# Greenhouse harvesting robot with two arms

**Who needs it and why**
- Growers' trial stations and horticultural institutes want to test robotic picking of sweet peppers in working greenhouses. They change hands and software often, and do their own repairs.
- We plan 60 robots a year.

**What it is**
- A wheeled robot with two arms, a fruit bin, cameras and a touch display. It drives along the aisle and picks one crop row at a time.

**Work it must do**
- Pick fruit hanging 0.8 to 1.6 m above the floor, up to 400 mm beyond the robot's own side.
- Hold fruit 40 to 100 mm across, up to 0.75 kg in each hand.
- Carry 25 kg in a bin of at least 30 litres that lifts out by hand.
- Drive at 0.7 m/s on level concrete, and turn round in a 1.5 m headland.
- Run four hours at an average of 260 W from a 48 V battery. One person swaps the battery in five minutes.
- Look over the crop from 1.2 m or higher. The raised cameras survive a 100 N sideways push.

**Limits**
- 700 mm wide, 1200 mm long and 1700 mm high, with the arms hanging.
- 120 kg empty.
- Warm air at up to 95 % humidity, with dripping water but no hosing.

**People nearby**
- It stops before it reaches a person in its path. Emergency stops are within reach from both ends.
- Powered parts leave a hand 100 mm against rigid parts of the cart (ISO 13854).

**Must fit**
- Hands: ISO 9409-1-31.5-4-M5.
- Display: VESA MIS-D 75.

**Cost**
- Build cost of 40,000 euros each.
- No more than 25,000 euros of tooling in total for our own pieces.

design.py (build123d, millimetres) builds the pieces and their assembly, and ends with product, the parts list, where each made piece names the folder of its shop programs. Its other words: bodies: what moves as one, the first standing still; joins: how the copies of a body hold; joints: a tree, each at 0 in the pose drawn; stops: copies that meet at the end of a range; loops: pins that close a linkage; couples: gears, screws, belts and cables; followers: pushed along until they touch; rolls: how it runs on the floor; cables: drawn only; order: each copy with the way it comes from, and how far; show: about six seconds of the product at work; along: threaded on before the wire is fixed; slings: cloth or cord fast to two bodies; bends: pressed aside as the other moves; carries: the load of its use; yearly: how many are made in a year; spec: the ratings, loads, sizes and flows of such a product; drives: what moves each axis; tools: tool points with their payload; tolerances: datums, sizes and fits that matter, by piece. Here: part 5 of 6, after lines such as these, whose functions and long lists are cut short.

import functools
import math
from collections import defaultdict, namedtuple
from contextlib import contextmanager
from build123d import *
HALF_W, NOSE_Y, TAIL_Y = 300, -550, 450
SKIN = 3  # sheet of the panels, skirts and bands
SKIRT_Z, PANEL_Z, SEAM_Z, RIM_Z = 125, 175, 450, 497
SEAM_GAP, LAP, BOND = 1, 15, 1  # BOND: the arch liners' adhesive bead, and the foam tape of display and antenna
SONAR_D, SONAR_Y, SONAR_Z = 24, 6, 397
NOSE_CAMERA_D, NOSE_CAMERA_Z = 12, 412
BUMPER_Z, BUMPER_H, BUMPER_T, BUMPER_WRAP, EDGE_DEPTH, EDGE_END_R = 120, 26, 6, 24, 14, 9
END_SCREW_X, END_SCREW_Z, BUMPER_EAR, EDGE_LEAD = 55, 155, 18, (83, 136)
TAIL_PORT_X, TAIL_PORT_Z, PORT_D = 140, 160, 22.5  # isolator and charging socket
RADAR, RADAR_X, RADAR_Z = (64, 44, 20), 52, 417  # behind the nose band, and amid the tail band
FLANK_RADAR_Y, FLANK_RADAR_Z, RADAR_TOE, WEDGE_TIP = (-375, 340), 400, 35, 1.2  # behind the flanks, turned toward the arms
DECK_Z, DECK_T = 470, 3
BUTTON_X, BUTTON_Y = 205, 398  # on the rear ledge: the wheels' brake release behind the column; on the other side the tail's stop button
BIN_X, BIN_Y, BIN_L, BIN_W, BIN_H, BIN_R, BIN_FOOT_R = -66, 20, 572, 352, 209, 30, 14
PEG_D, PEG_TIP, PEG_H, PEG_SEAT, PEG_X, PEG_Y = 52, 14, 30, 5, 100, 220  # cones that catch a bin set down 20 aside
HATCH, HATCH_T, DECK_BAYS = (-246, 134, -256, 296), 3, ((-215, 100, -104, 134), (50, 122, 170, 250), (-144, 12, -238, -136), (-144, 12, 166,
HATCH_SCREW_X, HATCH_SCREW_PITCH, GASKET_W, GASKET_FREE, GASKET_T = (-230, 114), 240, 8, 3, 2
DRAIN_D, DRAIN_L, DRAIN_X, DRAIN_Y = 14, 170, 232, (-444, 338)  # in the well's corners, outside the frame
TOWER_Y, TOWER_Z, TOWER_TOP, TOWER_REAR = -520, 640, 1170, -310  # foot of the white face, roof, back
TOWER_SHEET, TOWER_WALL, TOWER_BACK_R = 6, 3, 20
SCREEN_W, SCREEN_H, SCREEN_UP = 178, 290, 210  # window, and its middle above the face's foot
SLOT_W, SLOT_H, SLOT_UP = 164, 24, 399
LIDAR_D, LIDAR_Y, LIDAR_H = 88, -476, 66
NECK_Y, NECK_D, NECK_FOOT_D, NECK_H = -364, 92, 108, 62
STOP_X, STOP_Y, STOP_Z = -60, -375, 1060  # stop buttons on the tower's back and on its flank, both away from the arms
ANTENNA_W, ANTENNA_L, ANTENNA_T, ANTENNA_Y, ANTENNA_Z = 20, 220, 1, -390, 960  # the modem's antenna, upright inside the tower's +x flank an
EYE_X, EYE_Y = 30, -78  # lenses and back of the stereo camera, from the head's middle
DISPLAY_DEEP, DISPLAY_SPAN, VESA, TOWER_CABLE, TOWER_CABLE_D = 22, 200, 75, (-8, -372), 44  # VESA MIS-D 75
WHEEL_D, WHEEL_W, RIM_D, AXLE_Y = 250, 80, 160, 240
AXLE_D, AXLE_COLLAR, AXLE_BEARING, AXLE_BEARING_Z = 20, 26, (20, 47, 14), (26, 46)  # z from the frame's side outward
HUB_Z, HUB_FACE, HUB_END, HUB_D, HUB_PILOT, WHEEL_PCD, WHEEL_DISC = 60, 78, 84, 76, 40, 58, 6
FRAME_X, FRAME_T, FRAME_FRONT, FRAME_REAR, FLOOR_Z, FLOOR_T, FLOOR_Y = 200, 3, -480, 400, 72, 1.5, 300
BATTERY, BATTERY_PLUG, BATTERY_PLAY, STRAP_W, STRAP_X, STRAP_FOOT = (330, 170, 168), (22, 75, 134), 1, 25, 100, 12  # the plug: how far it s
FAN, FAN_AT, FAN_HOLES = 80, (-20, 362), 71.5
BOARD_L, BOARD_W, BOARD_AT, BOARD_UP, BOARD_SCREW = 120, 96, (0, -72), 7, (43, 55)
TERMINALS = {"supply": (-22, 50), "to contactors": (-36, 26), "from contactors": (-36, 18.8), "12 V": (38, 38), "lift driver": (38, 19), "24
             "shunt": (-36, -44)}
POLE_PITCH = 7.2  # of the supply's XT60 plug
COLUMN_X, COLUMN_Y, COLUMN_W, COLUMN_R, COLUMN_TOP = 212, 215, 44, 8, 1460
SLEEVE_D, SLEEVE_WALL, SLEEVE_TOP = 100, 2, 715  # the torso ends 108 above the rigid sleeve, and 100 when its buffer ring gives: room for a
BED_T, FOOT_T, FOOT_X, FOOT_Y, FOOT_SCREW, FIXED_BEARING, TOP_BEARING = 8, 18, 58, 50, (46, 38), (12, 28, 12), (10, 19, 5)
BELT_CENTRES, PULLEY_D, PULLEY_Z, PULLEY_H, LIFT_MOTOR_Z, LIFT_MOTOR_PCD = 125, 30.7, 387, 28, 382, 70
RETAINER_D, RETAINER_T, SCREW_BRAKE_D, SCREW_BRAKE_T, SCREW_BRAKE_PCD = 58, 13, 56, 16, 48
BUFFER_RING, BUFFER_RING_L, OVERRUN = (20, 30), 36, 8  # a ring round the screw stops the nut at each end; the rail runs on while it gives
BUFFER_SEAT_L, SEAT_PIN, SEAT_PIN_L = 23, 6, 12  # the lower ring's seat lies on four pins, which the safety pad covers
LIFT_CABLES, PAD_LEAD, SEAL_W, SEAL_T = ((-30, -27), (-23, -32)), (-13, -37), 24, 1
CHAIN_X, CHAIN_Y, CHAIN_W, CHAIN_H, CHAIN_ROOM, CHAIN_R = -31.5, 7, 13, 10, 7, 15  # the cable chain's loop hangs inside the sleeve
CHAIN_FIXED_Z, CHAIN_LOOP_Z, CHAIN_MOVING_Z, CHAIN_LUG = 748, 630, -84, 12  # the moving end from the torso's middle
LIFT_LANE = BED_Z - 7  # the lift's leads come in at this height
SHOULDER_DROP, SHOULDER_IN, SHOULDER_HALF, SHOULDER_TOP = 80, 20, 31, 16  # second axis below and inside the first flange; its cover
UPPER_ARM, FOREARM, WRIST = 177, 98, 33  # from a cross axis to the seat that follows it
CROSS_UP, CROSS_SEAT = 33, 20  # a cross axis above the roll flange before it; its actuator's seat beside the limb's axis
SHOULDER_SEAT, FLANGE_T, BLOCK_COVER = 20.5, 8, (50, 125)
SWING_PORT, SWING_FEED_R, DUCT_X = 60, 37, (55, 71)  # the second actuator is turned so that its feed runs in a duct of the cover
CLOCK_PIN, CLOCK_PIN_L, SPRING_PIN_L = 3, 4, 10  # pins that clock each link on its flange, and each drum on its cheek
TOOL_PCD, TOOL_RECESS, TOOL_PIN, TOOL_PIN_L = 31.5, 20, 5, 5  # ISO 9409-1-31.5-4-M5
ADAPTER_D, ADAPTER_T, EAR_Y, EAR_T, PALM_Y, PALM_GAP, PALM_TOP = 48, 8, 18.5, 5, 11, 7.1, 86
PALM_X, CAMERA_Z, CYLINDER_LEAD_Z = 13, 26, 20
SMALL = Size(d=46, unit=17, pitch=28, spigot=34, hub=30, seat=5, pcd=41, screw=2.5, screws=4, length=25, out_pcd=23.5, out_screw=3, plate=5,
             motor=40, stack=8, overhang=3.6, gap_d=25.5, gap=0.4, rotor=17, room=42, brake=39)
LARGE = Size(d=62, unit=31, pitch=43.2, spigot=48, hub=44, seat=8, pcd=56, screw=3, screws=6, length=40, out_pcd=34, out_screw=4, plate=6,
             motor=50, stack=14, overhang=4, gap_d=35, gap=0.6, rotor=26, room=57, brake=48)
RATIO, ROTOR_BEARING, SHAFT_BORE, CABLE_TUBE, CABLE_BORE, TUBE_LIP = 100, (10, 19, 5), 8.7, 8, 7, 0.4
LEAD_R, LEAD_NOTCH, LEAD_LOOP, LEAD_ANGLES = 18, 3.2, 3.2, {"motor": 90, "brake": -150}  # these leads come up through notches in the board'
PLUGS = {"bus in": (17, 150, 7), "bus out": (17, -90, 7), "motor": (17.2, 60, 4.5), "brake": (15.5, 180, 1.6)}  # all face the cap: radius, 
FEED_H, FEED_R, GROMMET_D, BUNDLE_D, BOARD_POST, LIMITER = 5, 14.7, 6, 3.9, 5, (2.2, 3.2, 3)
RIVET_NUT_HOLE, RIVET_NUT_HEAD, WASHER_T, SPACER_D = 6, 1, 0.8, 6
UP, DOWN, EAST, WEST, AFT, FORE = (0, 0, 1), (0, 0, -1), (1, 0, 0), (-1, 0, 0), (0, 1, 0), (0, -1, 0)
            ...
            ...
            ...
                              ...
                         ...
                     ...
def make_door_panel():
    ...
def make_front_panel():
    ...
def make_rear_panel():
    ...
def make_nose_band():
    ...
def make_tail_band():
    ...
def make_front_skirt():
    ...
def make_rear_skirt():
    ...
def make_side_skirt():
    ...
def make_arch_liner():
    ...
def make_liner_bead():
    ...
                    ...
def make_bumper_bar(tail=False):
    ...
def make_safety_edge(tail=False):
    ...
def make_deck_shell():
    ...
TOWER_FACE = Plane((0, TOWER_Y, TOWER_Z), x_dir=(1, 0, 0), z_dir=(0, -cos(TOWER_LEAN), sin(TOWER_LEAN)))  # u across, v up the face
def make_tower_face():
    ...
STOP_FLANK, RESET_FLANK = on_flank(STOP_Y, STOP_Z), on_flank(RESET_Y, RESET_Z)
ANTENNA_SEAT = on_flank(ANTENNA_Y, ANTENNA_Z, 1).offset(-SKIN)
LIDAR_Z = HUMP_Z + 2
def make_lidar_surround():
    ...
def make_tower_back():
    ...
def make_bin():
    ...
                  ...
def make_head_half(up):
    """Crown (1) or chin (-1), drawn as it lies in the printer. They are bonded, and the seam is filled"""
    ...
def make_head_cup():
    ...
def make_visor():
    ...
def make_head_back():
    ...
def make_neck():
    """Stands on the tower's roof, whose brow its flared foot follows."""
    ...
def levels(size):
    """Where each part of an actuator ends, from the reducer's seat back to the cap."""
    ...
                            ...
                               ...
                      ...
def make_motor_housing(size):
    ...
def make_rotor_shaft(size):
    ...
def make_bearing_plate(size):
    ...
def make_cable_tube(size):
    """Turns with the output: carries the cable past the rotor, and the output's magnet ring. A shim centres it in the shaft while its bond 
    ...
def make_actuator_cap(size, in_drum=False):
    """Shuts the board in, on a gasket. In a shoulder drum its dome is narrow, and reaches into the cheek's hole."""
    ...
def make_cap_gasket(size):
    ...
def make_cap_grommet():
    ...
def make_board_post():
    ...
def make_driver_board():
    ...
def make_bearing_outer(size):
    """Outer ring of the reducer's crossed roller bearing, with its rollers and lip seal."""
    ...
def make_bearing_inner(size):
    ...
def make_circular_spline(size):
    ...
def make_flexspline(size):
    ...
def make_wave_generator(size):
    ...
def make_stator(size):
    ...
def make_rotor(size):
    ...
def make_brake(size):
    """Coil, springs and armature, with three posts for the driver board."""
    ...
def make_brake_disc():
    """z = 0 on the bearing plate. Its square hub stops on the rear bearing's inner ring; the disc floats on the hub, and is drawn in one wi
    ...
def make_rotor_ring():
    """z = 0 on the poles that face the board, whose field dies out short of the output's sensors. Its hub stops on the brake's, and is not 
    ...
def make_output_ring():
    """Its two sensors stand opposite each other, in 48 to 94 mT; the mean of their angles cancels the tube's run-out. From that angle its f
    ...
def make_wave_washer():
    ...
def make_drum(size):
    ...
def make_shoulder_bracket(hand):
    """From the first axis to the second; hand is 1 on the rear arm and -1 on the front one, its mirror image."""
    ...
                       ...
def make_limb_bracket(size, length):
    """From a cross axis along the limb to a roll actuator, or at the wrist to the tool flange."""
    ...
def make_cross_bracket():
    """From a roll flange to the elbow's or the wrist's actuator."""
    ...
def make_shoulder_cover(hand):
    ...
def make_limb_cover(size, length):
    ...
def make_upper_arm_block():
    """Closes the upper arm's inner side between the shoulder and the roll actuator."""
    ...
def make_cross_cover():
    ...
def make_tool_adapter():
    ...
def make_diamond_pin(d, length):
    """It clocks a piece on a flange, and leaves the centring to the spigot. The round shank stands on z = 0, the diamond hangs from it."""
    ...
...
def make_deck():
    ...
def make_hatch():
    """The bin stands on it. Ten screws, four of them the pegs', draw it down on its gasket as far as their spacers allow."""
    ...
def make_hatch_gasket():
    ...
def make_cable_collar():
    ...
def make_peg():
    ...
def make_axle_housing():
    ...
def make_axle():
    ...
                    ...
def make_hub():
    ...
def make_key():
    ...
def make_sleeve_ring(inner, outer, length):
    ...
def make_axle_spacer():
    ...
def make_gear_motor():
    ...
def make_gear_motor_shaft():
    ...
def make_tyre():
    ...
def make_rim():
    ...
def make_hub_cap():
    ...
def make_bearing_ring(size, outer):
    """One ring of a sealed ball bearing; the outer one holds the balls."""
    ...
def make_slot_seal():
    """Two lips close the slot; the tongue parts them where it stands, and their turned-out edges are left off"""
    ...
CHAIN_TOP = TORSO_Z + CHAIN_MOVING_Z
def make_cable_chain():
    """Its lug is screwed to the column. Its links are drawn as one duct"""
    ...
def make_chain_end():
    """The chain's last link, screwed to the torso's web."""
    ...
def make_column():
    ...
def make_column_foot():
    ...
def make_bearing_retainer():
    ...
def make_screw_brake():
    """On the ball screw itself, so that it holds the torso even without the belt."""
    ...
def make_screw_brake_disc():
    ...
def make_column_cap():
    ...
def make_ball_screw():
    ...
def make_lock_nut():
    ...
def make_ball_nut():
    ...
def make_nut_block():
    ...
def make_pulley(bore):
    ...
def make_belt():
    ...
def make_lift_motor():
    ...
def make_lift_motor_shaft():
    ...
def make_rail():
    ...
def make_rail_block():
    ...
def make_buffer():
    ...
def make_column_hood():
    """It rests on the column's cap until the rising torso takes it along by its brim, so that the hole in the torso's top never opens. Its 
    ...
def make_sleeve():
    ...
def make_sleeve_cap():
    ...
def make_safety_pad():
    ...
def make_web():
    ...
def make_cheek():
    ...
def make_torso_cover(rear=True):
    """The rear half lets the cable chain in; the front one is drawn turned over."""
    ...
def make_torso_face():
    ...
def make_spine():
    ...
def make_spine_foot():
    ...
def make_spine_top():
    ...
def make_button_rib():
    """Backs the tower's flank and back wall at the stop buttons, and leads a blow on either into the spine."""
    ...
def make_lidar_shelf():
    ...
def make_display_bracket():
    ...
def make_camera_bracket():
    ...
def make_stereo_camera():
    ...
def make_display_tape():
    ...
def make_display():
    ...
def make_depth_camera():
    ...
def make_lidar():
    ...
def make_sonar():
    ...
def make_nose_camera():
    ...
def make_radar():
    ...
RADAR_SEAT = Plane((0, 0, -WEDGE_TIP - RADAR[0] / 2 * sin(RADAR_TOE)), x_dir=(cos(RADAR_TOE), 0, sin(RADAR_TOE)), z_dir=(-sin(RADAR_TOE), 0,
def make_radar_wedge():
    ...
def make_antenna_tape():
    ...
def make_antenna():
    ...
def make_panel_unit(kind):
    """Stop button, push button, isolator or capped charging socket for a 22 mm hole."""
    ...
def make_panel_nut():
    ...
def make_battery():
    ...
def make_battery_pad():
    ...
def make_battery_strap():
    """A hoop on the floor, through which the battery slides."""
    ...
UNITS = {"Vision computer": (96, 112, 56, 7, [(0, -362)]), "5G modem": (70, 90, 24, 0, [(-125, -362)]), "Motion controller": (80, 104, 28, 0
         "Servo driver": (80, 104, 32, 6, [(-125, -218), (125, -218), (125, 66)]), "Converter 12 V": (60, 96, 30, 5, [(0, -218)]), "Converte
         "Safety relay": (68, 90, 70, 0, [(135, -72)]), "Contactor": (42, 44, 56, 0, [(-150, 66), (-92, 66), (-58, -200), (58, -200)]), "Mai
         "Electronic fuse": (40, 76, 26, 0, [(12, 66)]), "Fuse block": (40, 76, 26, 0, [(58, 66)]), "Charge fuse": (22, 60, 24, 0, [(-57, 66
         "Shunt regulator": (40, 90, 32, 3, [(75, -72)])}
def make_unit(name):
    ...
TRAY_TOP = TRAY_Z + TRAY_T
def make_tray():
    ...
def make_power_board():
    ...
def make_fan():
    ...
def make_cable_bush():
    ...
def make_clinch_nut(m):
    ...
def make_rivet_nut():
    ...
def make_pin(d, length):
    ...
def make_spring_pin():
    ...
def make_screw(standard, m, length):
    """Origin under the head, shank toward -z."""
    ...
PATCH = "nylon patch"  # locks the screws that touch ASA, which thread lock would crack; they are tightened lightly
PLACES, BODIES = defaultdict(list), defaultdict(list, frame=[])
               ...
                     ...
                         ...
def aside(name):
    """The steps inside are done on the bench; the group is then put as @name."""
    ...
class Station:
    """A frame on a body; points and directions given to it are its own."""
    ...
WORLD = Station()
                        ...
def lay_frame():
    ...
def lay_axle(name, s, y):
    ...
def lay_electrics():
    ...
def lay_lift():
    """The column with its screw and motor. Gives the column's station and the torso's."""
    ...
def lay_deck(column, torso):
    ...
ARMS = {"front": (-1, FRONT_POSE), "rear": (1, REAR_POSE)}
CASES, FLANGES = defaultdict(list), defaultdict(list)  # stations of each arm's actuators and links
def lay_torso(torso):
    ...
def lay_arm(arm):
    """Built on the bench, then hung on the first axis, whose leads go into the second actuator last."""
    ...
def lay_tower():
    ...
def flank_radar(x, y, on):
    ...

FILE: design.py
def lay_body():
    with aside("front body") as front:
        panel_ = WORLD.fit("Front panel")
        WORLD.at(Rot(0, 0, 180)).fit("Side skirt", along=DOWN, travel=80, glue=panel_)
        band = WORLD.fit("Nose band", along=UP, travel=90, glue=panel_)
        WORLD.fit("Front skirt", along=DOWN, travel=110, glue=panel_)
        WORLD.at(Plane((0, NOSE_Y + SKIN, NOSE_CAMERA_Z), x_dir=EAST, z_dir=FORE)).fit("Nose camera", along=DOWN, glue=band)
        WORLD.at(Plane((RADAR_X, NOSE_Y + 2 * SKIN, RADAR_Z), x_dir=EAST, z_dir=FORE)).fit("Safety radar", along=DOWN, glue=band)
        for s in (-1, 1):
            WORLD.at(Plane((s * HALF_W, SONAR_Y, SONAR_Z), z_dir=(s, 0, 0))).fit("Sonar", along=UP, glue=panel_)
            flank_radar(s * (HALF_W - SKIN), FLANK_RADAR_Y[0], panel_)
    WORLD.step(front, FORE, AXLE_Y - NOSE_Y + 10)
    with aside("rear body") as rear:
        panel_ = WORLD.fit("Rear panel")
        band = WORLD.fit("Tail band", along=UP, travel=90, glue=panel_)
        WORLD.at(Plane((0, TAIL_Y - 2 * SKIN, RADAR_Z), x_dir=EAST, z_dir=AFT)).fit("Safety radar", along=DOWN, glue=band)
        flank_radar(HALF_W - 2 * SKIN, FLANK_RADAR_Y[1], band)
        WORLD.fit("Rear skirt", along=DOWN, travel=80, glue=panel_)
        for name, x in (("Isolator", -TAIL_PORT_X), ("Charging socket", TAIL_PORT_X)):
            WORLD.panel_unit(name, Plane((x, TAIL_Y - SKIN, TAIL_PORT_Z), x_dir=EAST, z_dir=AFT), SKIN)
    WORLD.step(rear, AFT, TAIL_Y - AXLE_Y + 10)
    for s in (-1, 1):
        WORLD.screws("ISO7380 M4x10", [(s * HALF_W, y, z) for y, z in flank_screws(s)], (s, 0, 0), lock=PATCH)
    for bar_name, edge_name, y, out in (("Bumper bar", "Safety edge", bumper_y(False), FORE), ("Tail bumper bar", "Tail safety edge", bumper_y(True) + BUMPER_T, AFT)):
        with aside(bar_name.lower()) as bumper:
            bar = WORLD.fit(bar_name)
            WORLD.fit(edge_name, along=out, glue=bar)
        WORLD.step(bumper, out, 70)
        WORLD.screws("ISO7380 M5x16", [(x, y, END_SCREW_Z) for x in (-END_SCREW_X, END_SCREW_X)], out, lock=PATCH)


BATTERY_X = -FRAME_T / 2  # midway between its pads


def lay_battery():
    """It goes into the finished cart from the flank, and comes out the same way: six screws and one plug."""
    WORLD.fit("Battery", Pos(BATTERY_X, 0, FLOOR_TOP), WEST, HALF_W + BATTERY[0] / 2 + 10)
    with aside("battery door") as shut_door:
        door = WORLD.fit("Battery door")
        for y, z in door_panel_screws():
            WORLD.at(Pos(DOOR_X, y, z - 14) * Rot(0, 0, 180)).fit_with_nuts("Door bracket", panel_bracket_holes(True), along=EAST, weld=door)
        battery_pad(-1, door)
    WORLD.step(shut_door, WEST, 160)
    WORLD.screws("ISO7380 M5x35", [(DOOR_X, y, z) for y, z in door_screws()], WEST, [(-140, 0, 0)], lock=PATCH)  # long enough to start before the pads bear
    with aside("door panel") as flank:
        panel_ = WORLD.fit("Door panel")
        WORLD.fit("Side skirt", along=DOWN, travel=80, glue=panel_)
    WORLD.step(flank, WEST)
    WORLD.screws("ISO7380 M4x10", [(-HALF_W, y, z) for y, z in door_panel_screws()], WEST, lock=PATCH)


def lay_wheel(wheel):
    parts = wheel.place("Tyre"), wheel.place("Rim")
    wheel.step(parts, UP, 100)
    wheel.screws("ISO4762 M6x14", level(wheel_screws(), HUB_FACE + WHEEL_DISC))
    wheel.fit("Hub cap", along=UP, snap=parts[1])
    return [wheel.body, parts[0]]


lay_frame()
AXLES = [lay_axle(f"{end} {side} wheel", s, y) for end, y in (("front", -AXLE_Y), ("rear", AXLE_Y)) for side, s in (("left", 1), ("right", -1))]
lay_electrics()
COLUMN, TORSO = lay_lift()
lay_deck(COLUMN, TORSO)
lay_torso(TORSO)
HANDS = {arm: lay_arm(arm) for arm in ARMS}
NECK, HEAD = lay_tower()
lay_body()
WHEELS = [lay_wheel(wheel) for _, wheel in AXLES]
lay_battery()
BIN_Z, BIN_WAY = DECK_Z + GASKET_T + HATCH_T, [(0, 0, 40), (-500, 0, 0)]
WORLD.fit("Hatch gasket", lifted(DECK_Z), path=BIN_WAY, glue="Deck-1")
WORLD.step([WORLD.place("Hatch spacer", Pos(x, y, DECK_Z)) for x, y in peg_spots() + hatch_screws()], UP)
WORLD.fit("Hatch", lifted(DECK_Z + GASKET_T), path=BIN_WAY)
WORLD.screws("ISO7380 M5x16", level(hatch_screws(), BIN_Z), lock=PATCH)
WORLD.step([WORLD.place("Bin peg", Pos(x, y, BIN_Z)) for x, y in peg_spots()], UP)
WORLD.screws("ISO7380 M5x20", level(peg_spots(), BIN_Z + PEG_SEAT), path=[(0, 0, 55)], lock=PATCH)
WORLD.fit("Bin", Pos(BIN_X, BIN_Y, BIN_Z), path=BIN_WAY, rests="Hatch-1")


# ======== Cables ========
# 48 V, 40 A, single cores of 10 mm2: battery plus > main fuse > isolator > power board > battery minus.
# Charging, 15 A: socket > charge fuse > the battery's charge port. The charger's 12 V on the socket's pilot contact wakes the battery's management board, which
#   switches the port on by itself, also when the pack is flat or the isolator is off. It tells the safety relay, which keeps the drives off while a plug is in.
#   At a tenth of the charge, or half an hour after a latched stop, that board turns the 12 V converter off by its remote input. The second contact of the
#   release button or of the reset button turns it on again, so the reserve frees the wheels for two hours.
# 48 V drive rail, 30 A: power board > both main contactors in series > 10 A fuses > three servo drivers, and a 20 A fuse > the 24 V converter.
#   The first contactor closes, then the precharge relay across the second (22 ohms: 2.5 A at most), and 0.5 s later the second.
#   The shunt regulator burns what braking feeds into the rail above 57 V.
#   Left and right driver: two wheel gear motors each; third driver: the lift motor and the screw's brake. One hybrid cable a motor carries phases, encoder and brake.
# 24 V, 33 A and 50 A for 3 s: converter > both arm contactors in series > electronic fuse, 12 A for each arm; the neck's 3 A channel is fed ahead of those contactors.
#   An arm draws 11 A with all six axes at their rating and 23 A at their peaks; its channel passes that for 1 s, which warms a contact by 2 K, and no more than 12 A
#   for good. The motion controller keeps the sum of an arm's currents under this curve. Supply (1 mm2) and the motion controller's CAN pair run from driver board
#   to driver board on right-angle 1.5 mm pins for 13 A; 120 ohms in the last plug end each line. The pins are threaded singly through grommet and tube seal, and
#   click into their keyed carriers; neutral silicone then fills both round the cores, and grips them.
#   Each board drives its own motor (6 A peak on 8 A sockets) and its 24 V brake and reads its two encoder rings. The grip cylinder hangs on the last board.
#   These leads are loose, finely stranded PTFE cores, under covers all the way: they wind round each other as a joint turns, and ride in the lift's cable chain.
# 12 V, 16 A, of which 13 A are drawn at most: 7.5 A fuse, ahead of the contactors > converter > fuse block > 7.5 A for the computer, 5 A for the servo drivers' logic and the
#   12 V brakes of wheels, lift motor and screw (38 W), 4 A for the safety relay with radars and contactors, 2 A each for modem, motion controller and fans (one blows
#   in, one out). Display, lidar, depth camera and nose camera are fed and read by the computer; the sonars and the servo drivers' CAN by the motion controller.
# Cameras: one micro coax each runs from the computer through the joints, past their boards, to the stereo camera and to each wrist camera, with a coupling under
#   the shoulder cover. It carries 12 V out and the video back (GMSL2, 6 Gbit/s); its plug is 3 across.
# Radio: a twin coax runs from the modem up the tower to its antenna, which stands above the frame's metal, behind plastic.
# Emergency stop: three stop buttons, both safety edges and the safety pad > two-channel safety relay > all four contactors, and the drivers' safe torque off and
#   brake outputs; all brakes close. Power returns only on the reset button, whose two contacts reach the relay by a four-core lead, and only if the mirror contacts
#   show every contactor open.
# Protective stop: five radars > safety relay > safe torque off, brakes and arm contactors. The main contactors stay shut, and work goes on by itself 2 s after the
#   field is clear. The relay reads the encoders of wheels and lift from the drivers' outputs, and picks the fields by the speed and direction that it measures:
#   - driving, up to 0.8 m/s: a corridor 700 wide and 500 long ahead of the leading end, which leaves the crop out; the cart stops in 190. Lift and arms are off;
#   - creeping, under 50 mm/s: no field, for the edges' depth takes up the stop; any faster, and the corridor holds again. Lift and arms are off;
#   - standing: lift and arms work, and all five radars watch for a person, out to 2.05 m beyond the arms' reach; they are taught the crop, and the arms' own room.
# While the reset button is held, the relay mutes edges, pad and radars, so that lift and arms can be moved off at a creep. While the release button is held, all
#   contactors are open, the brakes of the wheels open on 12 V, and the cart can be pushed.
CABLES = []


def run(station, d, *points):
    """Points and directions of a cable that runs straight between corners, bent at a little over three diameters."""
    p = [Vector(*q) for q in points]
    ways = [(b - a).normalized() for a, b in zip(p, p[1:])]
    spots = [(p[0], ways[0])]
    for corner, before, after in zip(p[1:], ways, ways[1:]):
        back = 3.05 * d * tan(before.get_angle(after) / 2)
        spots += [(corner - before * back, before), (corner + after * back, after)]
    if len(p) == 2 or (p[-1] - spots[-1][0]).length > 1:
        spots.append((p[-1], ways[-1]))
    return [[station.body, station.point(q), station.way(way)] for q, way in spots]


def cable(d, *runs, finish="black rubber"): CABLES.append({"d": d, "finish": finish, "through": [spot for spots in runs for spot in spots]})
def lead(station, d, *points, **more): cable(d, run(station, d, *points), **more)
def over(a, b, lane): return a, (*a[:2], lane), (*b[:2], lane), b


def socket(name, x=0, copy=0):
    """A socket in the row on top of a unit."""
    _, length, h, _, spots = UNITS[name]
    return spots[copy][0] + x, spots[copy][1] - length / 2 + 12, TRAY_TOP + h + 8


def terminal(name, y=0): return BOARD_AT[0] + TERMINALS[name][0], BOARD_AT[1] + TERMINALS[name][1] + y, TRAY_TOP + BOARD_UP + 1.6


# The loose cores of the arms and the neck: diameter, finish, and place in the bundle
CORES = {"plus": (1.6, "red rubber", (-1, -1)), "minus": (1.6, "black rubber", (1, -1)), "CAN": (1.4, "blue rubber", (-1, 1)), "coax": (1.4, "grey rubber", (1, 1))}
BUS_CORES, CORE_PITCH = ("plus", "minus", "CAN"), 1.6


def core_corners(core, points):
    """The corners of one core, where the bundle's middle runs through these points."""
    p = [Vector(*q) for q in points]
    p = [q for k, q in enumerate(p) if k in (0, len(p) - 1) or (q - p[k - 1]).get_angle(p[k + 1] - q) > 0.5]
    ways = [(b - a).normalized() for a, b in zip(p, p[1:])]
    u, (a, b) = ways[0].cross(ways[1]).normalized(), CORES[core][2]
    offset = (u * a + ways[0].cross(u) * b) * (CORE_PITCH / 2)
    spots = [p[0] + offset]
    for corner, before, after in zip(p[1:], ways, ways[1:]):
        offset -= before * (offset.dot(before + after) / before.dot(before + after))
        spots.append(corner + offset)
        offset -= after * offset.dot(after)
    return [tuple(q) for q in (*spots, p[-1] + offset)]


def core_run(body, core, points): return run(Station(body), CORES[core][0], *core_corners(core, points))
def lay_core(core, *runs): cable(CORES[core][0], *runs, finish=CORES[core][1])
def in_cap(case, size, x=0, y=0): return case.point((x, y, feed_level(size)))
def in_tube(case, size): return case.point((0, 0, levels(size).rings + 3))


def to_board(case, size, core):
    """How a feed ends in an actuator: at the bus plug, or for the coax on past it into the cable tube."""
    return [in_cap(case, size, -FEED_R), *([in_cap(case, size), in_tube(case, size)] if core == "coax" else [in_cap(case, size, *plug_spot("bus in"))])]


def from_board(case, size, core): return core_run(case.body, core, [in_cap(case, size, *plug_spot("bus out")), in_cap(case, size), in_tube(case, size)])


def source(core, k):
    """Where a core of the kth feed (front arm, rear arm, neck) is plugged in."""
    return {"plus": socket("Electronic fuse", 6 * k - 2), "minus": socket("Electronic fuse", 6 * k + 1), "CAN": socket("Motion controller", 12 + 3 * k), "coax": socket("Vision computer", 30 + 3 * k)}[core]


def from_tray(core, k, points):
    """The corners of a core from its socket up to the bundle's first point, and on with the bundle."""
    start, spots = source(core, k), core_corners(core, points)
    return [start, (*start[:2], spots[0][2]), *spots]


def wire_actuator(case, size):
    """Motor and brake leads pass the board's notches, and loop over to their plugs with slack to draw these out."""
    z = levels(size)
    for name, start, d, pins, finish in (("motor", z.stack_end - size.overhang, 0.9, (-2.4, 0, 2.4), "red rubber"), ("brake", z.brake, 0.7, (2.2, 2.9), "black rubber")):
        (x, y), plug = lead_way(name), z.board_back - PLUGS[name][2]
        for (u, v), across in zip(circle_of(1.2, len(pins)), pins):
            lead(case, d, *over((x + u, y + v, start), (*plug_spot(name, across), plug), plug - LEAD_LOOP), finish=finish)


def arm_feed(arm, core):
    """From the tray up through the column's foot, down into the chain, round its loop, and through the torso to the first joint."""
    k, hand = list(ARMS).index(arm), ARMS[arm][0]
    (x, y), u, over_top = LIFT_CABLES[k], CHAIN_X + hand * CORE_PITCH, CHAIN_FIXED_Z + 10
    loop = [(u, CHAIN_Y - CHAIN_R / cos(15) * cos(a), CHAIN_LOOP_Z - CHAIN_R / cos(15) * sin(a)) for a in range(15, 180, 30)]
    fixed = [(x, y - 90, LIFT_LANE), (x, y, LIFT_LANE), (x, y, over_top), (u, CHAIN_Y - CHAIN_R, over_top), *loop]
    inside = [(u, 30, FEED_R), (0, 30, FEED_R)] if hand > 0 else [(u, 30, 66), (33, 30, 66), (33, -30, 66), (0, -30, 66), (0, -30, FEED_R)]
    moving = [(u, CHAIN_Y + CHAIN_R, -66), (u, 30, -46), *inside]
    spots = run(WORLD, CORES[core][0], *from_tray(core, k, [*map(COLUMN.point, fixed), *map(TORSO.point, moving), *to_board(CASES[arm][0], LARGE, core)]))
    return [[TORSO.body if at[2] > CHAIN_TOP else body, at, way] for body, at, way in spots]


def wire_arm(arm):
    hand, cases, links, tool = ARMS[arm][0], CASES[arm], FLANGES[arm], HANDS[arm]
    sizes = [LARGE if k < 2 else SMALL for k in range(len(cases))]
    along_limb = lambda size, length: [(x, 0, size.plate + 2.6) for x in (0, limb_bush(length))]
    y, cross_y, top = hand * (SHOULDER_SEAT + feed_level(LARGE)), CROSS_SEAT + feed_level(SMALL), SMALL.plate + 2.6
    x, z = SHOULDER_DROP - SWING_FEED_R * cos(SWING_PORT), SWING_FEED_R * sin(SWING_PORT) - SHOULDER_IN
    shoulder = (0, 0, z), (x, 0, z), (x, y, z)
    cross = (0, 0, 3.3), (0, cross_y, 3.3)
    ways = shoulder, along_limb(LARGE, UPPER_ARM), cross, along_limb(SMALL, FOREARM), cross, ((0, 0, top), (WRIST + FLANGE_T + 6, 0, top))
    ends = {"coax": [(0, PALM_Y + 11, CAMERA_Z - 4), (0, PALM_Y + 11, CAMERA_Z)], **dict.fromkeys(BUS_CORES, level([(3, 27), (19, 16), (19, 0), (11, 0)], CYLINDER_LEAD_Z))}

    def on_link(k, core):
        end = to_board(cases[k + 1], sizes[k + 1], core) if k + 1 < len(cases) else map(tool.point, ends[core])
        return core_run(links[k].body, core, [*map(links[k].point, ((0, 0, -6), *ways[k])), *end])

    for core in BUS_CORES:
        lay_core(core, arm_feed(arm, core))
    for k, (case, size) in enumerate(zip(cases, sizes)):
        wire_actuator(case, size)
        for core in BUS_CORES:
            lay_core(core, from_board(case, size, core), on_link(k, core))
    lay_core("coax", arm_feed(arm, "coax"), *[on_link(k, "coax") for k in range(len(cases))])


def wire_tower():
    x, y = TOWER_CABLE
    riser = lambda start, u, v, lane, z: over(start, (x + u, y + v, z), lane)
    face = lambda u, v, deep: (tuple(TOWER_FACE.from_local_coords((u, v, -TOWER_WALL - deep - 30))), tuple(TOWER_FACE.from_local_coords((u, v, -TOWER_WALL - deep))))
    lead(WORLD, 4, *riser(socket("Vision computer", -30), 0, -10, 380, LIDAR_Z + 8), (0, LIDAR_Y + LIDAR_D / 2, LIDAR_Z + 8))
    behind, plug = face(30, SCREEN_UP - 128, DISPLAY_DEEP)
    lead(WORLD, 4, *riser(socket("Vision computer", 24), 8, -6, 388, 640), behind, plug)
    behind, plug = face(-50, SLOT_UP, 28)
    lead(WORLD, 4, *riser(socket("Vision computer", -40), -9, -8, 396, 620), (-60, y - 20, 720), (-60, y - 20, 960), behind, plug)
    stop = dict(finish="yellow rubber")
    lead(WORLD, 4, *riser(socket("Safety relay", -12), -3, 9, 422, 620), (STOP_X, y, 720), (STOP_X, y, STOP_Z), (STOP_X, TOWER_REAR - 40, STOP_Z), **stop)
    behind, plug = (tuple(STOP_FLANK.from_local_coords((0, 0, -deep))) for deep in (56, 40))
    lead(WORLD, 4, *riser(socket("Safety relay", -6), -3, 0, 428, 620), (*behind[:2], 720), behind, plug, **stop)
    behind, plug = (tuple(RESET_FLANK.from_local_coords((0, 0, -deep))) for deep in (56, 40))
    lead(WORLD, 4, *riser(socket("Safety relay", -26), 4, 2, 366, 630), (*behind[:2], 690), behind, plug, **stop)
    behind, plug = (tuple(ANTENNA_SEAT.from_local_coords((0, 0, -BOND - ANTENNA_T - deep))) for deep in (40, 0))
    lead(WORLD, 4, *riser(socket("5G modem", 26), 11, 4, 340, 620), (*behind[:2], 720), behind, plug, finish="grey rubber")
    wire_actuator(NECK, SMALL)
    neck = [(x - 10, y + 40, 414), (x - 10, y + 4, 414), (x - 10, y + 4, 620), (-34, y, 700), (-34, y, 1000), (-FEED_R, NECK_Y, 1090)]
    for core in CORES:
        feed = run(WORLD, CORES[core][0], *from_tray(core, 2, [*neck, *to_board(NECK, SMALL, core)]))
        head = map(HEAD.point, ((0, 0, head_floor() - 6), (0, 0, 0), (34, EYE_Y + 25, 0), (34, EYE_Y, 0)))
        lay_core(core, feed, *([core_run(HEAD.body, core, head)] if core == "coax" else []))


def wire_base():
    hop = lambda d, a, b, lane, **more: lead(WORLD, d, *over(a, b, lane), **more)
    heavy, port_y, (out, plug_y, plug_z) = dict(finish="orange rubber"), TAIL_Y - SKIN - 40, BATTERY_PLUG

    def from_battery(row, pin, y):
        """From a pin of the battery's plug to behind the tray: the power pins are row 0, the signals row 1."""
        x, z = BATTERY_X - BATTERY[0] / 2 - out / 2 + 5 - 10 * row, FLOOR_TOP + plug_z + 12 * pin
        return (x, plug_y, z), (x, y, z)

    def battery_lead(d, row, pin, y, to, lane, **more):
        start, corner = from_battery(row, pin, y)
        lead(WORLD, d, start, *over(corner, to, lane), **more)

    plus, minus = (terminal("supply", s * POLE_PITCH / 2) for s in (-1, 1))
    battery_lead(7, 0, 1, 165, socket("Main fuse", -4), 375, **heavy)
    battery_lead(7, 0, 0, 175, minus, 410)
    battery_lead(7, 0, -1, 185, socket("Charge fuse", -4), 366, **heavy)
    lead(WORLD, 7, *over(socket("Charge fuse", 4), (-20, 330, 216), 356), (TAIL_PORT_X, 345, 216), (TAIL_PORT_X, 375, TAIL_PORT_Z), (TAIL_PORT_X, port_y, TAIL_PORT_Z), **heavy)
    for start, x, lane in ((socket("Main fuse", 5), -TAIL_PORT_X + 4, 386), (plus, -TAIL_PORT_X - 4, 396)):
        lead(WORLD, 7, *over(start, (x, 360, TAIL_PORT_Z), lane), (x, port_y, TAIL_PORT_Z), **heavy)
    hop(7, terminal("to contactors"), socket("Contactor", -8), 366, **heavy)
    hop(6, socket("Contactor", 8), socket("Contactor", -8, 1), 352, **heavy)
    hop(7, socket("Contactor", 8, 1), terminal("from contactors"), 356, **heavy)
    for k, (name, unit, copy) in enumerate((("right driver", "Servo driver", 0), ("left driver", "Servo driver", 1), ("lift driver", "Servo driver", 2), ("24 V", "Converter 24 V", 0), ("12 V", "Converter 12 V", 0))):
        hop(7, terminal(name), socket(unit, 24, copy), 360 + 2 * k, **heavy)  # two cores of 1.5 mm2, to the 24 V converter of 2.5
    hop(7, terminal("shunt"), socket("Shunt regulator"), 346, **heavy)
    for x, pole in ((-6, -12), (6, 12)):
        hop(3, socket("Precharge relay", x), socket("Contactor", pole, 1), 344, **heavy)
    for a, b in ((socket("Converter 24 V", -4), socket("Contactor", -8, 2)), (socket("Contactor", 8, 2), socket("Contactor", -8, 3)), (socket("Contactor", 8, 3), socket("Electronic fuse", -14))):
        hop(4.5, a, b, 348, **heavy)  # single cores of 4 mm2
    hop(4.5, socket("Converter 24 V", -12), socket("Electronic fuse", -6), 342, **heavy)
    hop(4.5, socket("Converter 24 V", 4), socket("Electronic fuse", -10), 346)
    hop(7, socket("Converter 12 V"), socket("Fuse block", -13), 352, **heavy)
    for s, copy in ((-1, 0), (1, 1)):
        motor = lambda y: (s * (FRAME_X - FRAME_T - 150), y, WHEEL_Z + 38)
        lead(WORLD, 6, *over(socket("Servo driver", -8, copy), (s * 60, -AXLE_Y - 22, 240), 330), (*motor(-AXLE_Y)[:2], 195), motor(-AXLE_Y))
        lead(WORLD, 6, *over(socket("Servo driver", 6, copy), motor(110), 378)[:3], (*motor(AXLE_Y)[:2], 378), motor(AXLE_Y))
        lead(WORLD, 3, *over(socket("Fuse block", 2 * s - 6), (s * (INNER_X - 7), FAN_AT[0] - 70, FAN_AT[1]), 404), (s * (INNER_X - 7), FAN_AT[0] - FAN / 2, FAN_AT[1]))
        lead(WORLD, 3, *over(socket("Motion controller", 26 + 4 * s), (s * 170, 80, 0), SONAR_Z + 10)[:3], (s * 250, 80, SONAR_Z + 10), (s * 250, SONAR_Y, SONAR_Z), (s * (HALF_W - 22), SONAR_Y, SONAR_Z))
    x = COLUMN_X - BELT_CENTRES
    lead(WORLD, 6, *over(socket("Servo driver", -8, 2), (x, 145, LIFT_MOTOR_Z - 90), 356), (x, COLUMN_Y - 42, LIFT_MOTOR_Z - 90))
    lead(WORLD, 3, *over(socket("Servo driver", 6, 2), (COLUMN_X - 45, 130, 0), LIFT_LANE - 1)[:3], (COLUMN_X - 45, COLUMN_Y, LIFT_LANE - 1), (COLUMN_X - SCREW_BRAKE_D / 2, COLUMN_Y, LIFT_LANE - 1))
    for copy in range(3):
        hop(3, socket("Fuse block", -10), socket("Servo driver", 14, copy), 336 + 2 * copy)
    for k, (unit, x) in enumerate((("Vision computer", 42), ("5G modem", -16), ("Motion controller", -28), ("Safety relay", 14))):
        hop(3, socket("Fuse block", 4 * k), socket(unit, x), 368 + 4 * k)
    data = dict(finish="blue rubber")
    hop(4, socket("Vision computer", -18), socket("5G modem", 16), 350, **data)
    hop(4, socket("Vision computer", 12), socket("Motion controller", -16), 350, **data)
    for copy in range(3):
        hop(3, socket("Motion controller", 6 * copy - 6), socket("Servo driver", -24, copy), 342 + 40 * (copy == 2), **data)
    camera = socket("Vision computer")
    lead(WORLD, 3, camera, (*camera[:2], NOSE_CAMERA_Z), (0, NOSE_Y + 2 * SKIN + 18, NOSE_CAMERA_Z), **data)
    stop = dict(finish="yellow rubber")
    relay = lambda x: socket("Safety relay", x)
    for copy in range(4):  # coil and mirror contact
        hop(4, relay(4 * copy - 4), socket("Contactor", 0, copy), 404 - 4 * copy, **stop)
    hop(3, relay(-16), socket("Precharge relay"), 362, **stop)
    hop(3, relay(18), socket("Motion controller", -22), 366, **stop)
    for copy in range(3):
        hop(3, relay(-18), socket("Servo driver", -16, copy), 386 + 3 * copy, **stop)
        hop(4, relay(20 + 4 * copy), socket("Servo driver", -32, copy), 362 + 4 * copy, **data)  # encoders
    for y, way in ((bumper_y(False), 1), (bumper_y(True) + BUMPER_T, -1)):
        lane, x = 410 if way > 0 else 372, EDGE_LEAD[0]
        via = [] if way > 0 else [(20, 110, lane), (20, 330, lane)]
        lead(WORLD, 3, relay(9), (*relay(9)[:2], lane), *via, (x, y + 32 * way, lane), (x, y + 32 * way, EDGE_LEAD[1]), (x, y, EDGE_LEAD[1]), **stop)
    lead(WORLD, 4, relay(12), (*relay(12)[:2], RADAR_Z), (RADAR_X, FRAME_FRONT, RADAR_Z), (RADAR_X, NOSE_Y + 2 * SKIN + RADAR[2], RADAR_Z), **stop)
    aft = lambda x, lane: (relay(x), (*relay(x)[:2], lane), (x, 110, lane), (x, 330, lane))
    lead(WORLD, 4, *aft(0, RADAR_Z), (0, TAIL_Y - 2 * SKIN - RADAR[2], RADAR_Z), **stop)
    for wedge in PLACES["Radar wedge"]:
        behind, plug = (WORLD.at(wedge).at(RADAR_SEAT).point((0, 0, -RADAR[2] - deep)) for deep in (32, 0))
        x, y, z = behind
        way = [*aft(22, z), (180, y + 20, z)] if y > 0 else [relay(-22), (*relay(-22)[:2], z), (math.copysign(170, x), y, z)]
        lead(WORLD, 4, *way, behind, plug, **stop)
    for s in (-1, 1):
        lead(WORLD, 4, *aft(8 * s, 386), (s * BUTTON_X, BUTTON_Y, 386), (s * BUTTON_X, BUTTON_Y, RIM_Z - 40), **stop)
    start, (x, y, z) = from_battery(1, -1, 330)
    lead(WORLD, 3, start, (x, y, z), (TAIL_PORT_X + 7, 385, z), (TAIL_PORT_X + 7, 385, TAIL_PORT_Z), (TAIL_PORT_X + 7, port_y, TAIL_PORT_Z), **stop)  # pilot
    battery_lead(3, 1, 0, 158, relay(16), 392, **stop)  # plug in, latched stop, and the buttons' second contacts, which the relay's terminals only pass on
    battery_lead(3, 1, 1, 150, socket("Converter 12 V", -14), 382, **stop)  # remote input
    (x, y), (u, v) = LIFT_CABLES
    between = lambda z: COLUMN.point(((x + u) / 2, (y + v) / 2, z))
    lead(WORLD, 2, relay(-9), (*relay(-9)[:2], LIFT_LANE), COLUMN.point(((x + u) / 2, -110, LIFT_LANE)), between(LIFT_LANE), between(CHAIN_LOOP_Z), *[COLUMN.point((*PAD_LEAD, z)) for z in (SLEEVE_TOP - 30, SLEEVE_TOP)], **stop)


wire_base()
wire_tower()
for arm in ARMS:
    wire_arm(arm)

if __name__ == "__main__":
    assembly = Compound(children=[
        *copies("Floor", make_floor()),  # Floor
        *copies("Cross rib", make_cross_rib()),  # Cross rib
        *copies("Side plate", make_side_plate()),  # Side plate
        *copies("Door side plate", make_side_plate(-1)),  # Door side plate
        *copies("Clinch nut M4", make_clinch_nut(4)),  # Clinch nut M4
        *copies("End bracket", make_end_bracket()),  # End bracket
        *copies("Clinch nut M5", make_clinch_nut(5)),  # Clinch nut M5
        *copies("Cross tube", make_cross_tube()),  # Cross tube
        *copies("Nut bar", make_nut_bar()),  # Nut bar
        *copies("Lift bed", make_lift_bed()),  # Lift bed
        *copies("Motor hanger", make_motor_hanger()),  # Motor hanger
        *copies("Hanger end", make_hanger_end()),  # Hanger end
        *copies("Panel bracket", make_panel_bracket()),  # Panel bracket
        *copies("Liner bead", make_liner_bead()),  # Liner bead
        *copies("Arch liner", make_arch_liner()),  # Arch liner
        *copies("Fan", make_fan()),  # Fan
        *copies("Axle housing", make_axle_housing()),  # Axle housing
        *copies("Axle bearing inner", make_bearing_ring(AXLE_BEARING, False)),  # Axle bearing inner
        *copies("Axle bearing outer", make_bearing_ring(AXLE_BEARING, True)),  # Axle bearing outer
        *copies("Axle", make_axle()),  # Axle
        *copies("Axle spacer", make_axle_spacer()),  # Axle spacer
        *copies("Wheel gear motor", make_gear_motor()),  # Wheel gear motor
        *copies("Wheel gear motor shaft", make_gear_motor_shaft()),  # Wheel gear motor shaft
        *copies("Hub key", make_key()),  # Hub key
        *copies("Hub", make_hub()),  # Hub
        *copies("Hub washer", make_sleeve_ring(8.4, 24, 2)),  # Hub washer
        *copies("Battery", make_battery()),  # Battery
        *copies("Battery pad", make_battery_pad()),  # Battery pad
        *copies("Battery strap", make_battery_strap()),  # Battery strap
        *copies("Battery door", make_battery_door()),  # Battery door
        *copies("Door bracket", make_panel_bracket(True)),  # Door bracket
        *copies("Door panel", make_door_panel()),  # Door panel
        *copies("Tray", make_tray()),  # Tray
        *copies("Standoff", make_sleeve_ring(3, 4.2, 10)),  # Standoff
        *copies("Power board", make_power_board()),  # Power board
        *copies("Vision computer", make_unit("Vision computer")),  # Vision computer
        *copies("5G modem", make_unit("5G modem")),  # 5G modem
        *copies("Motion controller", make_unit("Motion controller")),  # Motion controller
        *copies("Servo driver", make_unit("Servo driver")),  # Servo driver
        *copies("Converter 12 V", make_unit("Converter 12 V")),  # Converter 12 V
        *copies("Converter 24 V", make_unit("Converter 24 V")),  # Converter 24 V
        *copies("Safety relay", make_unit("Safety relay")),  # Safety relay
        *copies("Contactor", make_unit("Contactor")),  # Contactor
        *copies("Main fuse", make_unit("Main fuse")),  # Main fuse
        *copies("Fuse block", make_unit("Fuse block")),  # Fuse block
        *copies("Electronic fuse", make_unit("Electronic fuse")),  # Electronic fuse
        *copies("Charge fuse", make_unit("Charge fuse")),  # Charge fuse
        *copies("Precharge relay", make_unit("Precharge relay")),  # Precharge relay
        *copies("Shunt regulator", make_unit("Shunt regulator")),  # Shunt regulator
        *copies("Ball screw", make_ball_screw()),  # Ball screw
        *copies("Ball nut", make_ball_nut()),  # Ball nut
        *copies("Nut block", make_nut_block()),  # Nut block
        *copies("Column foot", make_column_foot()),  # Column foot
        *copies("Fixed bearing inner", make_bearing_ring(FIXED_BEARING, False)),  # Fixed bearing inner
        *copies("Fixed bearing outer", make_bearing_ring(FIXED_BEARING, True)),  # Fixed bearing outer
        *copies("Bearing retainer", make_bearing_retainer()),  # Bearing retainer
        *copies("Column", make_column()),  # Column
        *copies("Lock nut", make_lock_nut()),  # Lock nut
        *copies("Screw brake", make_screw_brake()),  # Screw brake
        *copies("Screw brake disc", make_screw_brake_disc()),  # Screw brake disc
        *copies("Top bearing inner", make_bearing_ring(TOP_BEARING, False)),  # Top bearing inner
        *copies("Top bearing outer", make_bearing_ring(TOP_BEARING, True)),  # Top bearing outer
        *copies("Column cap", make_column_cap()),  # Column cap
        *copies("Column hood", make_column_hood()),  # Column hood
        *copies("Screw pulley", make_pulley(10)),  # Screw pulley
        *copies("Lift motor", make_lift_motor()),  # Lift motor
        *copies("Lift motor shaft", make_lift_motor_shaft()),  # Lift motor shaft
        *copies("Motor pulley", make_pulley(14)),  # Motor pulley
        *copies("Belt", make_belt()),  # Belt
        *copies("Belt guard", make_belt_guard()),  # Belt guard
        *copies("Deck", make_deck()),  # Deck
        *copies("Deck shell", make_deck_shell()),  # Deck shell
        *copies("Drain tube", make_sleeve_ring(DRAIN_D - 2, DRAIN_D, DRAIN_L)),  # Drain tube
        *copies("Push button", make_panel_unit("button")),  # Push button
        *copies("Cable chain", make_cable_chain()),  # Cable chain
        *copies("Chain end", make_chain_end()),  # Chain end
        *copies("Washer", make_sleeve_ring(4.3, 9, WASHER_T)),  # Washer
        *copies("Sleeve", make_sleeve()),  # Sleeve
        *copies("Sleeve cap", make_sleeve_cap()),  # Sleeve cap
        *copies("Sleeve bead", make_sleeve_ring(SLEEVE_D, SLEEVE_D + 2 * BOND, DECK_T)),  # Sleeve bead
        *copies("Safety pad", make_safety_pad()),  # Safety pad
        *copies("Slot seal", make_slot_seal()),  # Slot seal
        *copies("Lift rail", make_rail()),  # Lift rail
        *copies("Rail block", make_rail_block()),  # Rail block
        *copies("Lift buffer", make_buffer()),  # Lift buffer
        *copies("Seat pin", make_pin(SEAT_PIN, SEAT_PIN_L)),  # Seat pin
        *copies("Buffer seat", make_sleeve_ring(*BUFFER_RING, BUFFER_SEAT_L)),  # Buffer seat
        *copies("Buffer ring", make_sleeve_ring(*BUFFER_RING, BUFFER_RING_L)),  # Buffer ring
        *copies("Torso web", make_web()),  # Torso web
        *copies("Large motor housing", make_motor_housing(LARGE)),  # Large motor housing
        *copies("Rotor bearing inner", make_bearing_ring(ROTOR_BEARING, False)),  # Rotor bearing inner
        *copies("Rotor bearing outer", make_bearing_ring(ROTOR_BEARING, True)),  # Rotor bearing outer
        *copies("Large stator", make_stator(LARGE)),  # Large stator
        *copies("Large rotor shaft", make_rotor_shaft(LARGE)),  # Large rotor shaft
        *copies("Large rotor", make_rotor(LARGE)),  # Large rotor
        *copies("Wave washer", make_wave_washer()),  # Wave washer
        *copies("Large bearing plate", make_bearing_plate(LARGE)),  # Large bearing plate
        *copies("Large brake disc", make_brake_disc()),  # Large brake disc
        *copies("Large brake", make_brake(LARGE)),  # Large brake
        *copies("Rotor encoder ring", make_rotor_ring()),  # Rotor encoder ring
        *copies("Large output flange", make_bearing_inner(LARGE)),  # Large output flange
        *copies("Large flexspline", make_flexspline(LARGE)),  # Large flexspline
        *copies("Large wave generator", make_wave_generator(LARGE)),  # Large wave generator
        *copies("Large output bearing outer", make_bearing_outer(LARGE)),  # Large output bearing outer
        *copies("Large circular spline", make_circular_spline(LARGE)),  # Large circular spline
        *copies("Large cable tube", make_cable_tube(LARGE)),  # Large cable tube
        *copies("Output encoder ring", make_output_ring()),  # Output encoder ring
        *copies("Joint driver board", make_driver_board()),  # Joint driver board
        *copies("Large actuator cap", make_actuator_cap(LARGE)),  # Large actuator cap
        *copies("Shoulder actuator cap", make_actuator_cap(LARGE, True)),  # Shoulder actuator cap
        *copies("Neck actuator cap", make_actuator_cap(SMALL, True)),  # Neck actuator cap
        *copies("Large cap gasket", make_cap_gasket(LARGE)),  # Large cap gasket
        *copies("Small cap gasket", make_cap_gasket(SMALL)),  # Small cap gasket
        *copies("Cap grommet", make_cap_grommet()),  # Cap grommet
        *copies("Tube seal", make_sleeve_ring(BUNDLE_D, CABLE_BORE, 4)),  # Tube seal
        *copies("Board post", make_board_post()),  # Board post
        *copies("Compression limiter", make_sleeve_ring(*LIMITER)),  # Compression limiter
        *copies("Link dowel", make_diamond_pin(CLOCK_PIN, CLOCK_PIN_L)),  # Link dowel
        *copies("Drum pin", make_spring_pin()),  # Drum pin
        *copies("Shoulder drum", make_drum(LARGE)),  # Shoulder drum
        *copies("Torso cheek", make_cheek()),  # Torso cheek
        *copies("Torso cover", make_torso_cover()),  # Torso cover
        *copies("Front torso cover", make_torso_cover(False)),  # Front torso cover
        *copies("Torso face", make_torso_face()),  # Torso face
        *copies("Front shoulder bracket", make_shoulder_bracket(-1)),  # Front shoulder bracket
        *copies("Cable bush", make_cable_bush()),  # Cable bush
        *copies("Upper arm", make_limb_bracket(LARGE, UPPER_ARM)),  # Upper arm
        *copies("Small motor housing", make_motor_housing(SMALL)),  # Small motor housing
        *copies("Small stator", make_stator(SMALL)),  # Small stator
        *copies("Small rotor shaft", make_rotor_shaft(SMALL)),  # Small rotor shaft
        *copies("Small rotor", make_rotor(SMALL)),  # Small rotor
        *copies("Small bearing plate", make_bearing_plate(SMALL)),  # Small bearing plate
        *copies("Small brake disc", make_brake_disc()),  # Small brake disc
        *copies("Small brake", make_brake(SMALL)),  # Small brake
        *copies("Small output flange", make_bearing_inner(SMALL)),  # Small output flange
        *copies("Small flexspline", make_flexspline(SMALL)),  # Small flexspline
        *copies("Small wave generator", make_wave_generator(SMALL)),  # Small wave generator
        *copies("Small output bearing outer", make_bearing_outer(SMALL)),  # Small output bearing outer
        *copies("Small circular spline", make_circular_spline(SMALL)),  # Small circular spline
        *copies("Small cable tube", make_cable_tube(SMALL)),  # Small cable tube
        *copies("Small actuator cap", make_actuator_cap(SMALL)),  # Small actuator cap
        *copies("Cross bracket", make_cross_bracket()),  # Cross bracket
        *copies("Forearm", make_limb_bracket(SMALL, FOREARM)),  # Forearm
        *copies("Wrist flange", make_limb_bracket(SMALL, WRIST)),  # Wrist flange
        *copies("Upper arm inner cover", make_upper_arm_block()),  # Upper arm inner cover
        *copies("Upper arm cover", make_limb_cover(LARGE, UPPER_ARM)),  # Upper arm cover
        *copies("Cross cover", make_cross_cover()),  # Cross cover
        *copies("Forearm cover", make_limb_cover(SMALL, FOREARM)),  # Forearm cover
        *copies("Wrist cover", make_limb_cover(SMALL, WRIST)),  # Wrist cover
        *copies("Tool adapter", make_tool_adapter()),  # Tool adapter
        *copies("Flange dowel", make_diamond_pin(TOOL_PIN, TOOL_PIN_L)),  # Flange dowel
        *copies("Palm", make_palm()),  # Palm
        *copies("Grip cylinder", make_grip_cylinder()),  # Grip cylinder
        *copies("Grip rod", make_grip_rod()),  # Grip rod
        *copies("Yoke", make_yoke()),  # Yoke
        *copies("Yoke pin", make_pin(3, 12)),  # Yoke pin
        *copies("Knuckle", make_knuckle()),  # Knuckle
        *copies("Pivot pin", make_pin(4, 22)),  # Pivot pin
        *copies("Finger", make_finger()),  # Finger
        *copies("Fingertip", make_fingertip()),  # Fingertip
        *copies("Wrist camera", make_wrist_camera()),  # Wrist camera
        *copies("Gripper cuff", make_gripper_cuff()),  # Gripper cuff
        *copies("Front shoulder cover", make_shoulder_cover(-1)),  # Front shoulder cover
        *copies("Rear shoulder bracket", make_shoulder_bracket(1)),  # Rear shoulder bracket
        *copies("Rear shoulder cover", make_shoulder_cover(1)),  # Rear shoulder cover
        *copies("Spine foot", make_spine_foot()),  # Spine foot
        *copies("Cable collar", make_cable_collar()),  # Cable collar
        *copies("Spine", make_spine()),  # Spine
        *copies("Spine top", make_spine_top()),  # Spine top
        *copies("Lidar shelf", make_lidar_shelf()),  # Lidar shelf
        *copies("Display bracket", make_display_bracket()),  # Display bracket
        *copies("Button rib", make_button_rib()),  # Button rib
        *copies("Rivet nut", make_rivet_nut()),  # Rivet nut
        *copies("Lidar", make_lidar()),  # Lidar
        *copies("Lidar surround", make_lidar_surround()),  # Lidar surround
        *copies("Display", make_display()),  # Display
        *copies("Display tape", make_display_tape()),  # Display tape
        *copies("Tower face", make_tower_face()),  # Tower face
        *copies("Depth camera", make_depth_camera()),  # Depth camera
        *copies("Spacer", make_sleeve_ring(3.2, SPACER_D, TOWER_WALL)),  # Spacer
        *copies("Neck mount", make_drum(SMALL)),  # Neck mount
        *copies("Neck", make_neck()),  # Neck
        *copies("Tower back", make_tower_back()),  # Tower back
        *copies("Antenna tape", make_antenna_tape()),  # Antenna tape
        *copies("Antenna", make_antenna()),  # Antenna
        *copies("Stop button", make_panel_unit("stop")),  # Stop button
        *copies("Panel nut", make_panel_nut()),  # Panel nut
        *copies("Head cup", make_head_cup()),  # Head cup
        *copies("Head chin", make_head_half(-1)),  # Head chin
        *copies("Camera bracket", make_camera_bracket()),  # Camera bracket
        *copies("Stereo camera", make_stereo_camera()),  # Stereo camera
        *copies("Head crown", make_head_half(1)),  # Head crown
        *copies("Visor", make_visor()),  # Visor
        *copies("Head back", make_head_back()),  # Head back
        *copies("Front panel", make_front_panel()),  # Front panel
        *copies("Side skirt", make_side_skirt()),  # Side skirt
        *copies("Nose band", make_nose_band()),  # Nose band
        *copies("Front skirt", make_front_skirt()),  # Front skirt
        *copies("Nose camera", make_nose_camera()),  # Nose camera
        *copies("Sonar", make_sonar()),  # Sonar
        *copies("Rear panel", make_rear_panel()),  # Rear panel
        *copies("Tail band", make_tail_band()),  # Tail band
        *copies("Rear skirt", make_rear_skirt()),  # Rear skirt
        *copies("Isolator", make_panel_unit("isolator")),  # Isolator
        *copies("Charging socket", make_panel_unit("socket")),  # Charging socket
        *copies("Bumper bar", make_bumper_bar()),  # Bumper bar
        *copies("Safety edge", make_safety_edge()),  # Safety edge
        *copies("Tail bumper bar", make_bumper_bar(True)),  # Tail bumper bar
        *copies("Tail safety edge", make_safety_edge(True)),  # Tail safety edge
        *copies("Safety radar", make_radar()),  # Safety radar
        *copies("Radar wedge", make_radar_wedge()),  # Radar wedge
        *copies("Tyre", make_tyre()),  # Tyre
        *copies("Rim", make_rim()),  # Rim
        *copies("Hub cap", make_hub_cap()),  # Hub cap
        *copies("Hatch", make_hatch()),  # Hatch
        *copies("Hatch gasket", make_hatch_gasket()),  # Hatch gasket
        *copies("Hatch spacer", make_sleeve_ring(5.3, 10, GASKET_T)),  # Hatch spacer
        *copies("Bin peg", make_peg()),  # Bin peg
        *copies("Bin", make_bin()),  # Bin
        *copies("Button screw M2.5x6 with thread lock", make_screw("ISO7380", 2.5, 6)),  # Button screw M2.5x6 with thread lock
        *copies("Button screw M3x10 with thread lock", make_screw("ISO7380", 3, 10)),  # Button screw M3x10 with thread lock
        *copies("Button screw M3x6 with thread lock", make_screw("ISO7380", 3, 6)),  # Button screw M3x6 with thread lock
        *copies("Button screw M4x10 with nylon patch", make_screw("ISO7380", 4, 10)),  # Button screw M4x10 with nylon patch
        *copies("Button screw M4x10 with thread lock", make_screw("ISO7380", 4, 10)),  # Button screw M4x10 with thread lock
        *copies("Button screw M4x12 with nylon patch", make_screw("ISO7380", 4, 12)),  # Button screw M4x12 with nylon patch
        *copies("Button screw M4x12 with thread lock", make_screw("ISO7380", 4, 12)),  # Button screw M4x12 with thread lock
        *copies("Button screw M4x14 with thread lock", make_screw("ISO7380", 4, 14)),  # Button screw M4x14 with thread lock
        *copies("Button screw M4x16 with nylon patch", make_screw("ISO7380", 4, 16)),  # Button screw M4x16 with nylon patch
        *copies("Button screw M4x35 with thread lock", make_screw("ISO7380", 4, 35)),  # Button screw M4x35 with thread lock
        *copies("Button screw M4x8 with thread lock", make_screw("ISO7380", 4, 8)),  # Button screw M4x8 with thread lock
        *copies("Button screw M5x20 with nylon patch", make_screw("ISO7380", 5, 20)),  # Button screw M5x20 with nylon patch
        *copies("Button screw M5x35 with nylon patch", make_screw("ISO7380", 5, 35)),  # Button screw M5x35 with nylon patch
        *copies("Button screw M5x10 with thread lock", make_screw("ISO7380", 5, 10)),  # Button screw M5x10 with thread lock
        *copies("Button screw M5x12 with thread lock", make_screw("ISO7380", 5, 12)),  # Button screw M5x12 with thread lock
        *copies("Button screw M5x16 with nylon patch", make_screw("ISO7380", 5, 16)),  # Button screw M5x16 with nylon patch
        *copies("Button screw M5x16 with thread lock", make_screw("ISO7380", 5, 16)),  # Button screw M5x16 with thread lock
        *copies("Cap screw M2.5x10 with thread lock", make_screw("ISO4762", 2.5, 10)),  # Cap screw M2.5x10 with thread lock
        *copies("Cap screw M2.5x25 with thread lock", make_screw("ISO4762", 2.5, 25)),  # Cap screw M2.5x25 with thread lock
        *copies("Cap screw M2.5x8 with thread lock", make_screw("ISO4762", 2.5, 8)),  # Cap screw M2.5x8 with thread lock
        *copies("Cap screw M2x10 with thread lock", make_screw("ISO4762", 2, 10)),  # Cap screw M2x10 with thread lock
        *copies("Cap screw M2x6 with thread lock", make_screw("ISO4762", 2, 6)),  # Cap screw M2x6 with thread lock
        *copies("Cap screw M3x10 with thread lock", make_screw("ISO4762", 3, 10)),  # Cap screw M3x10 with thread lock
        *copies("Cap screw M3x14 with thread lock", make_screw("ISO4762", 3, 14)),  # Cap screw M3x14 with thread lock
        *copies("Cap screw M3x25 with thread lock", make_screw("ISO4762", 3, 25)),  # Cap screw M3x25 with thread lock
        *copies("Cap screw M3x40 with thread lock", make_screw("ISO4762", 3, 40)),  # Cap screw M3x40 with thread lock
        *copies("Cap screw M3x8 with thread lock", make_screw("ISO4762", 3, 8)),  # Cap screw M3x8 with thread lock
        *copies("Cap screw M4x10 with thread lock", make_screw("ISO4762", 4, 10)),  # Cap screw M4x10 with thread lock
        *copies("Cap screw M4x12 with thread lock", make_screw("ISO4762", 4, 12)),  # Cap screw M4x12 with thread lock
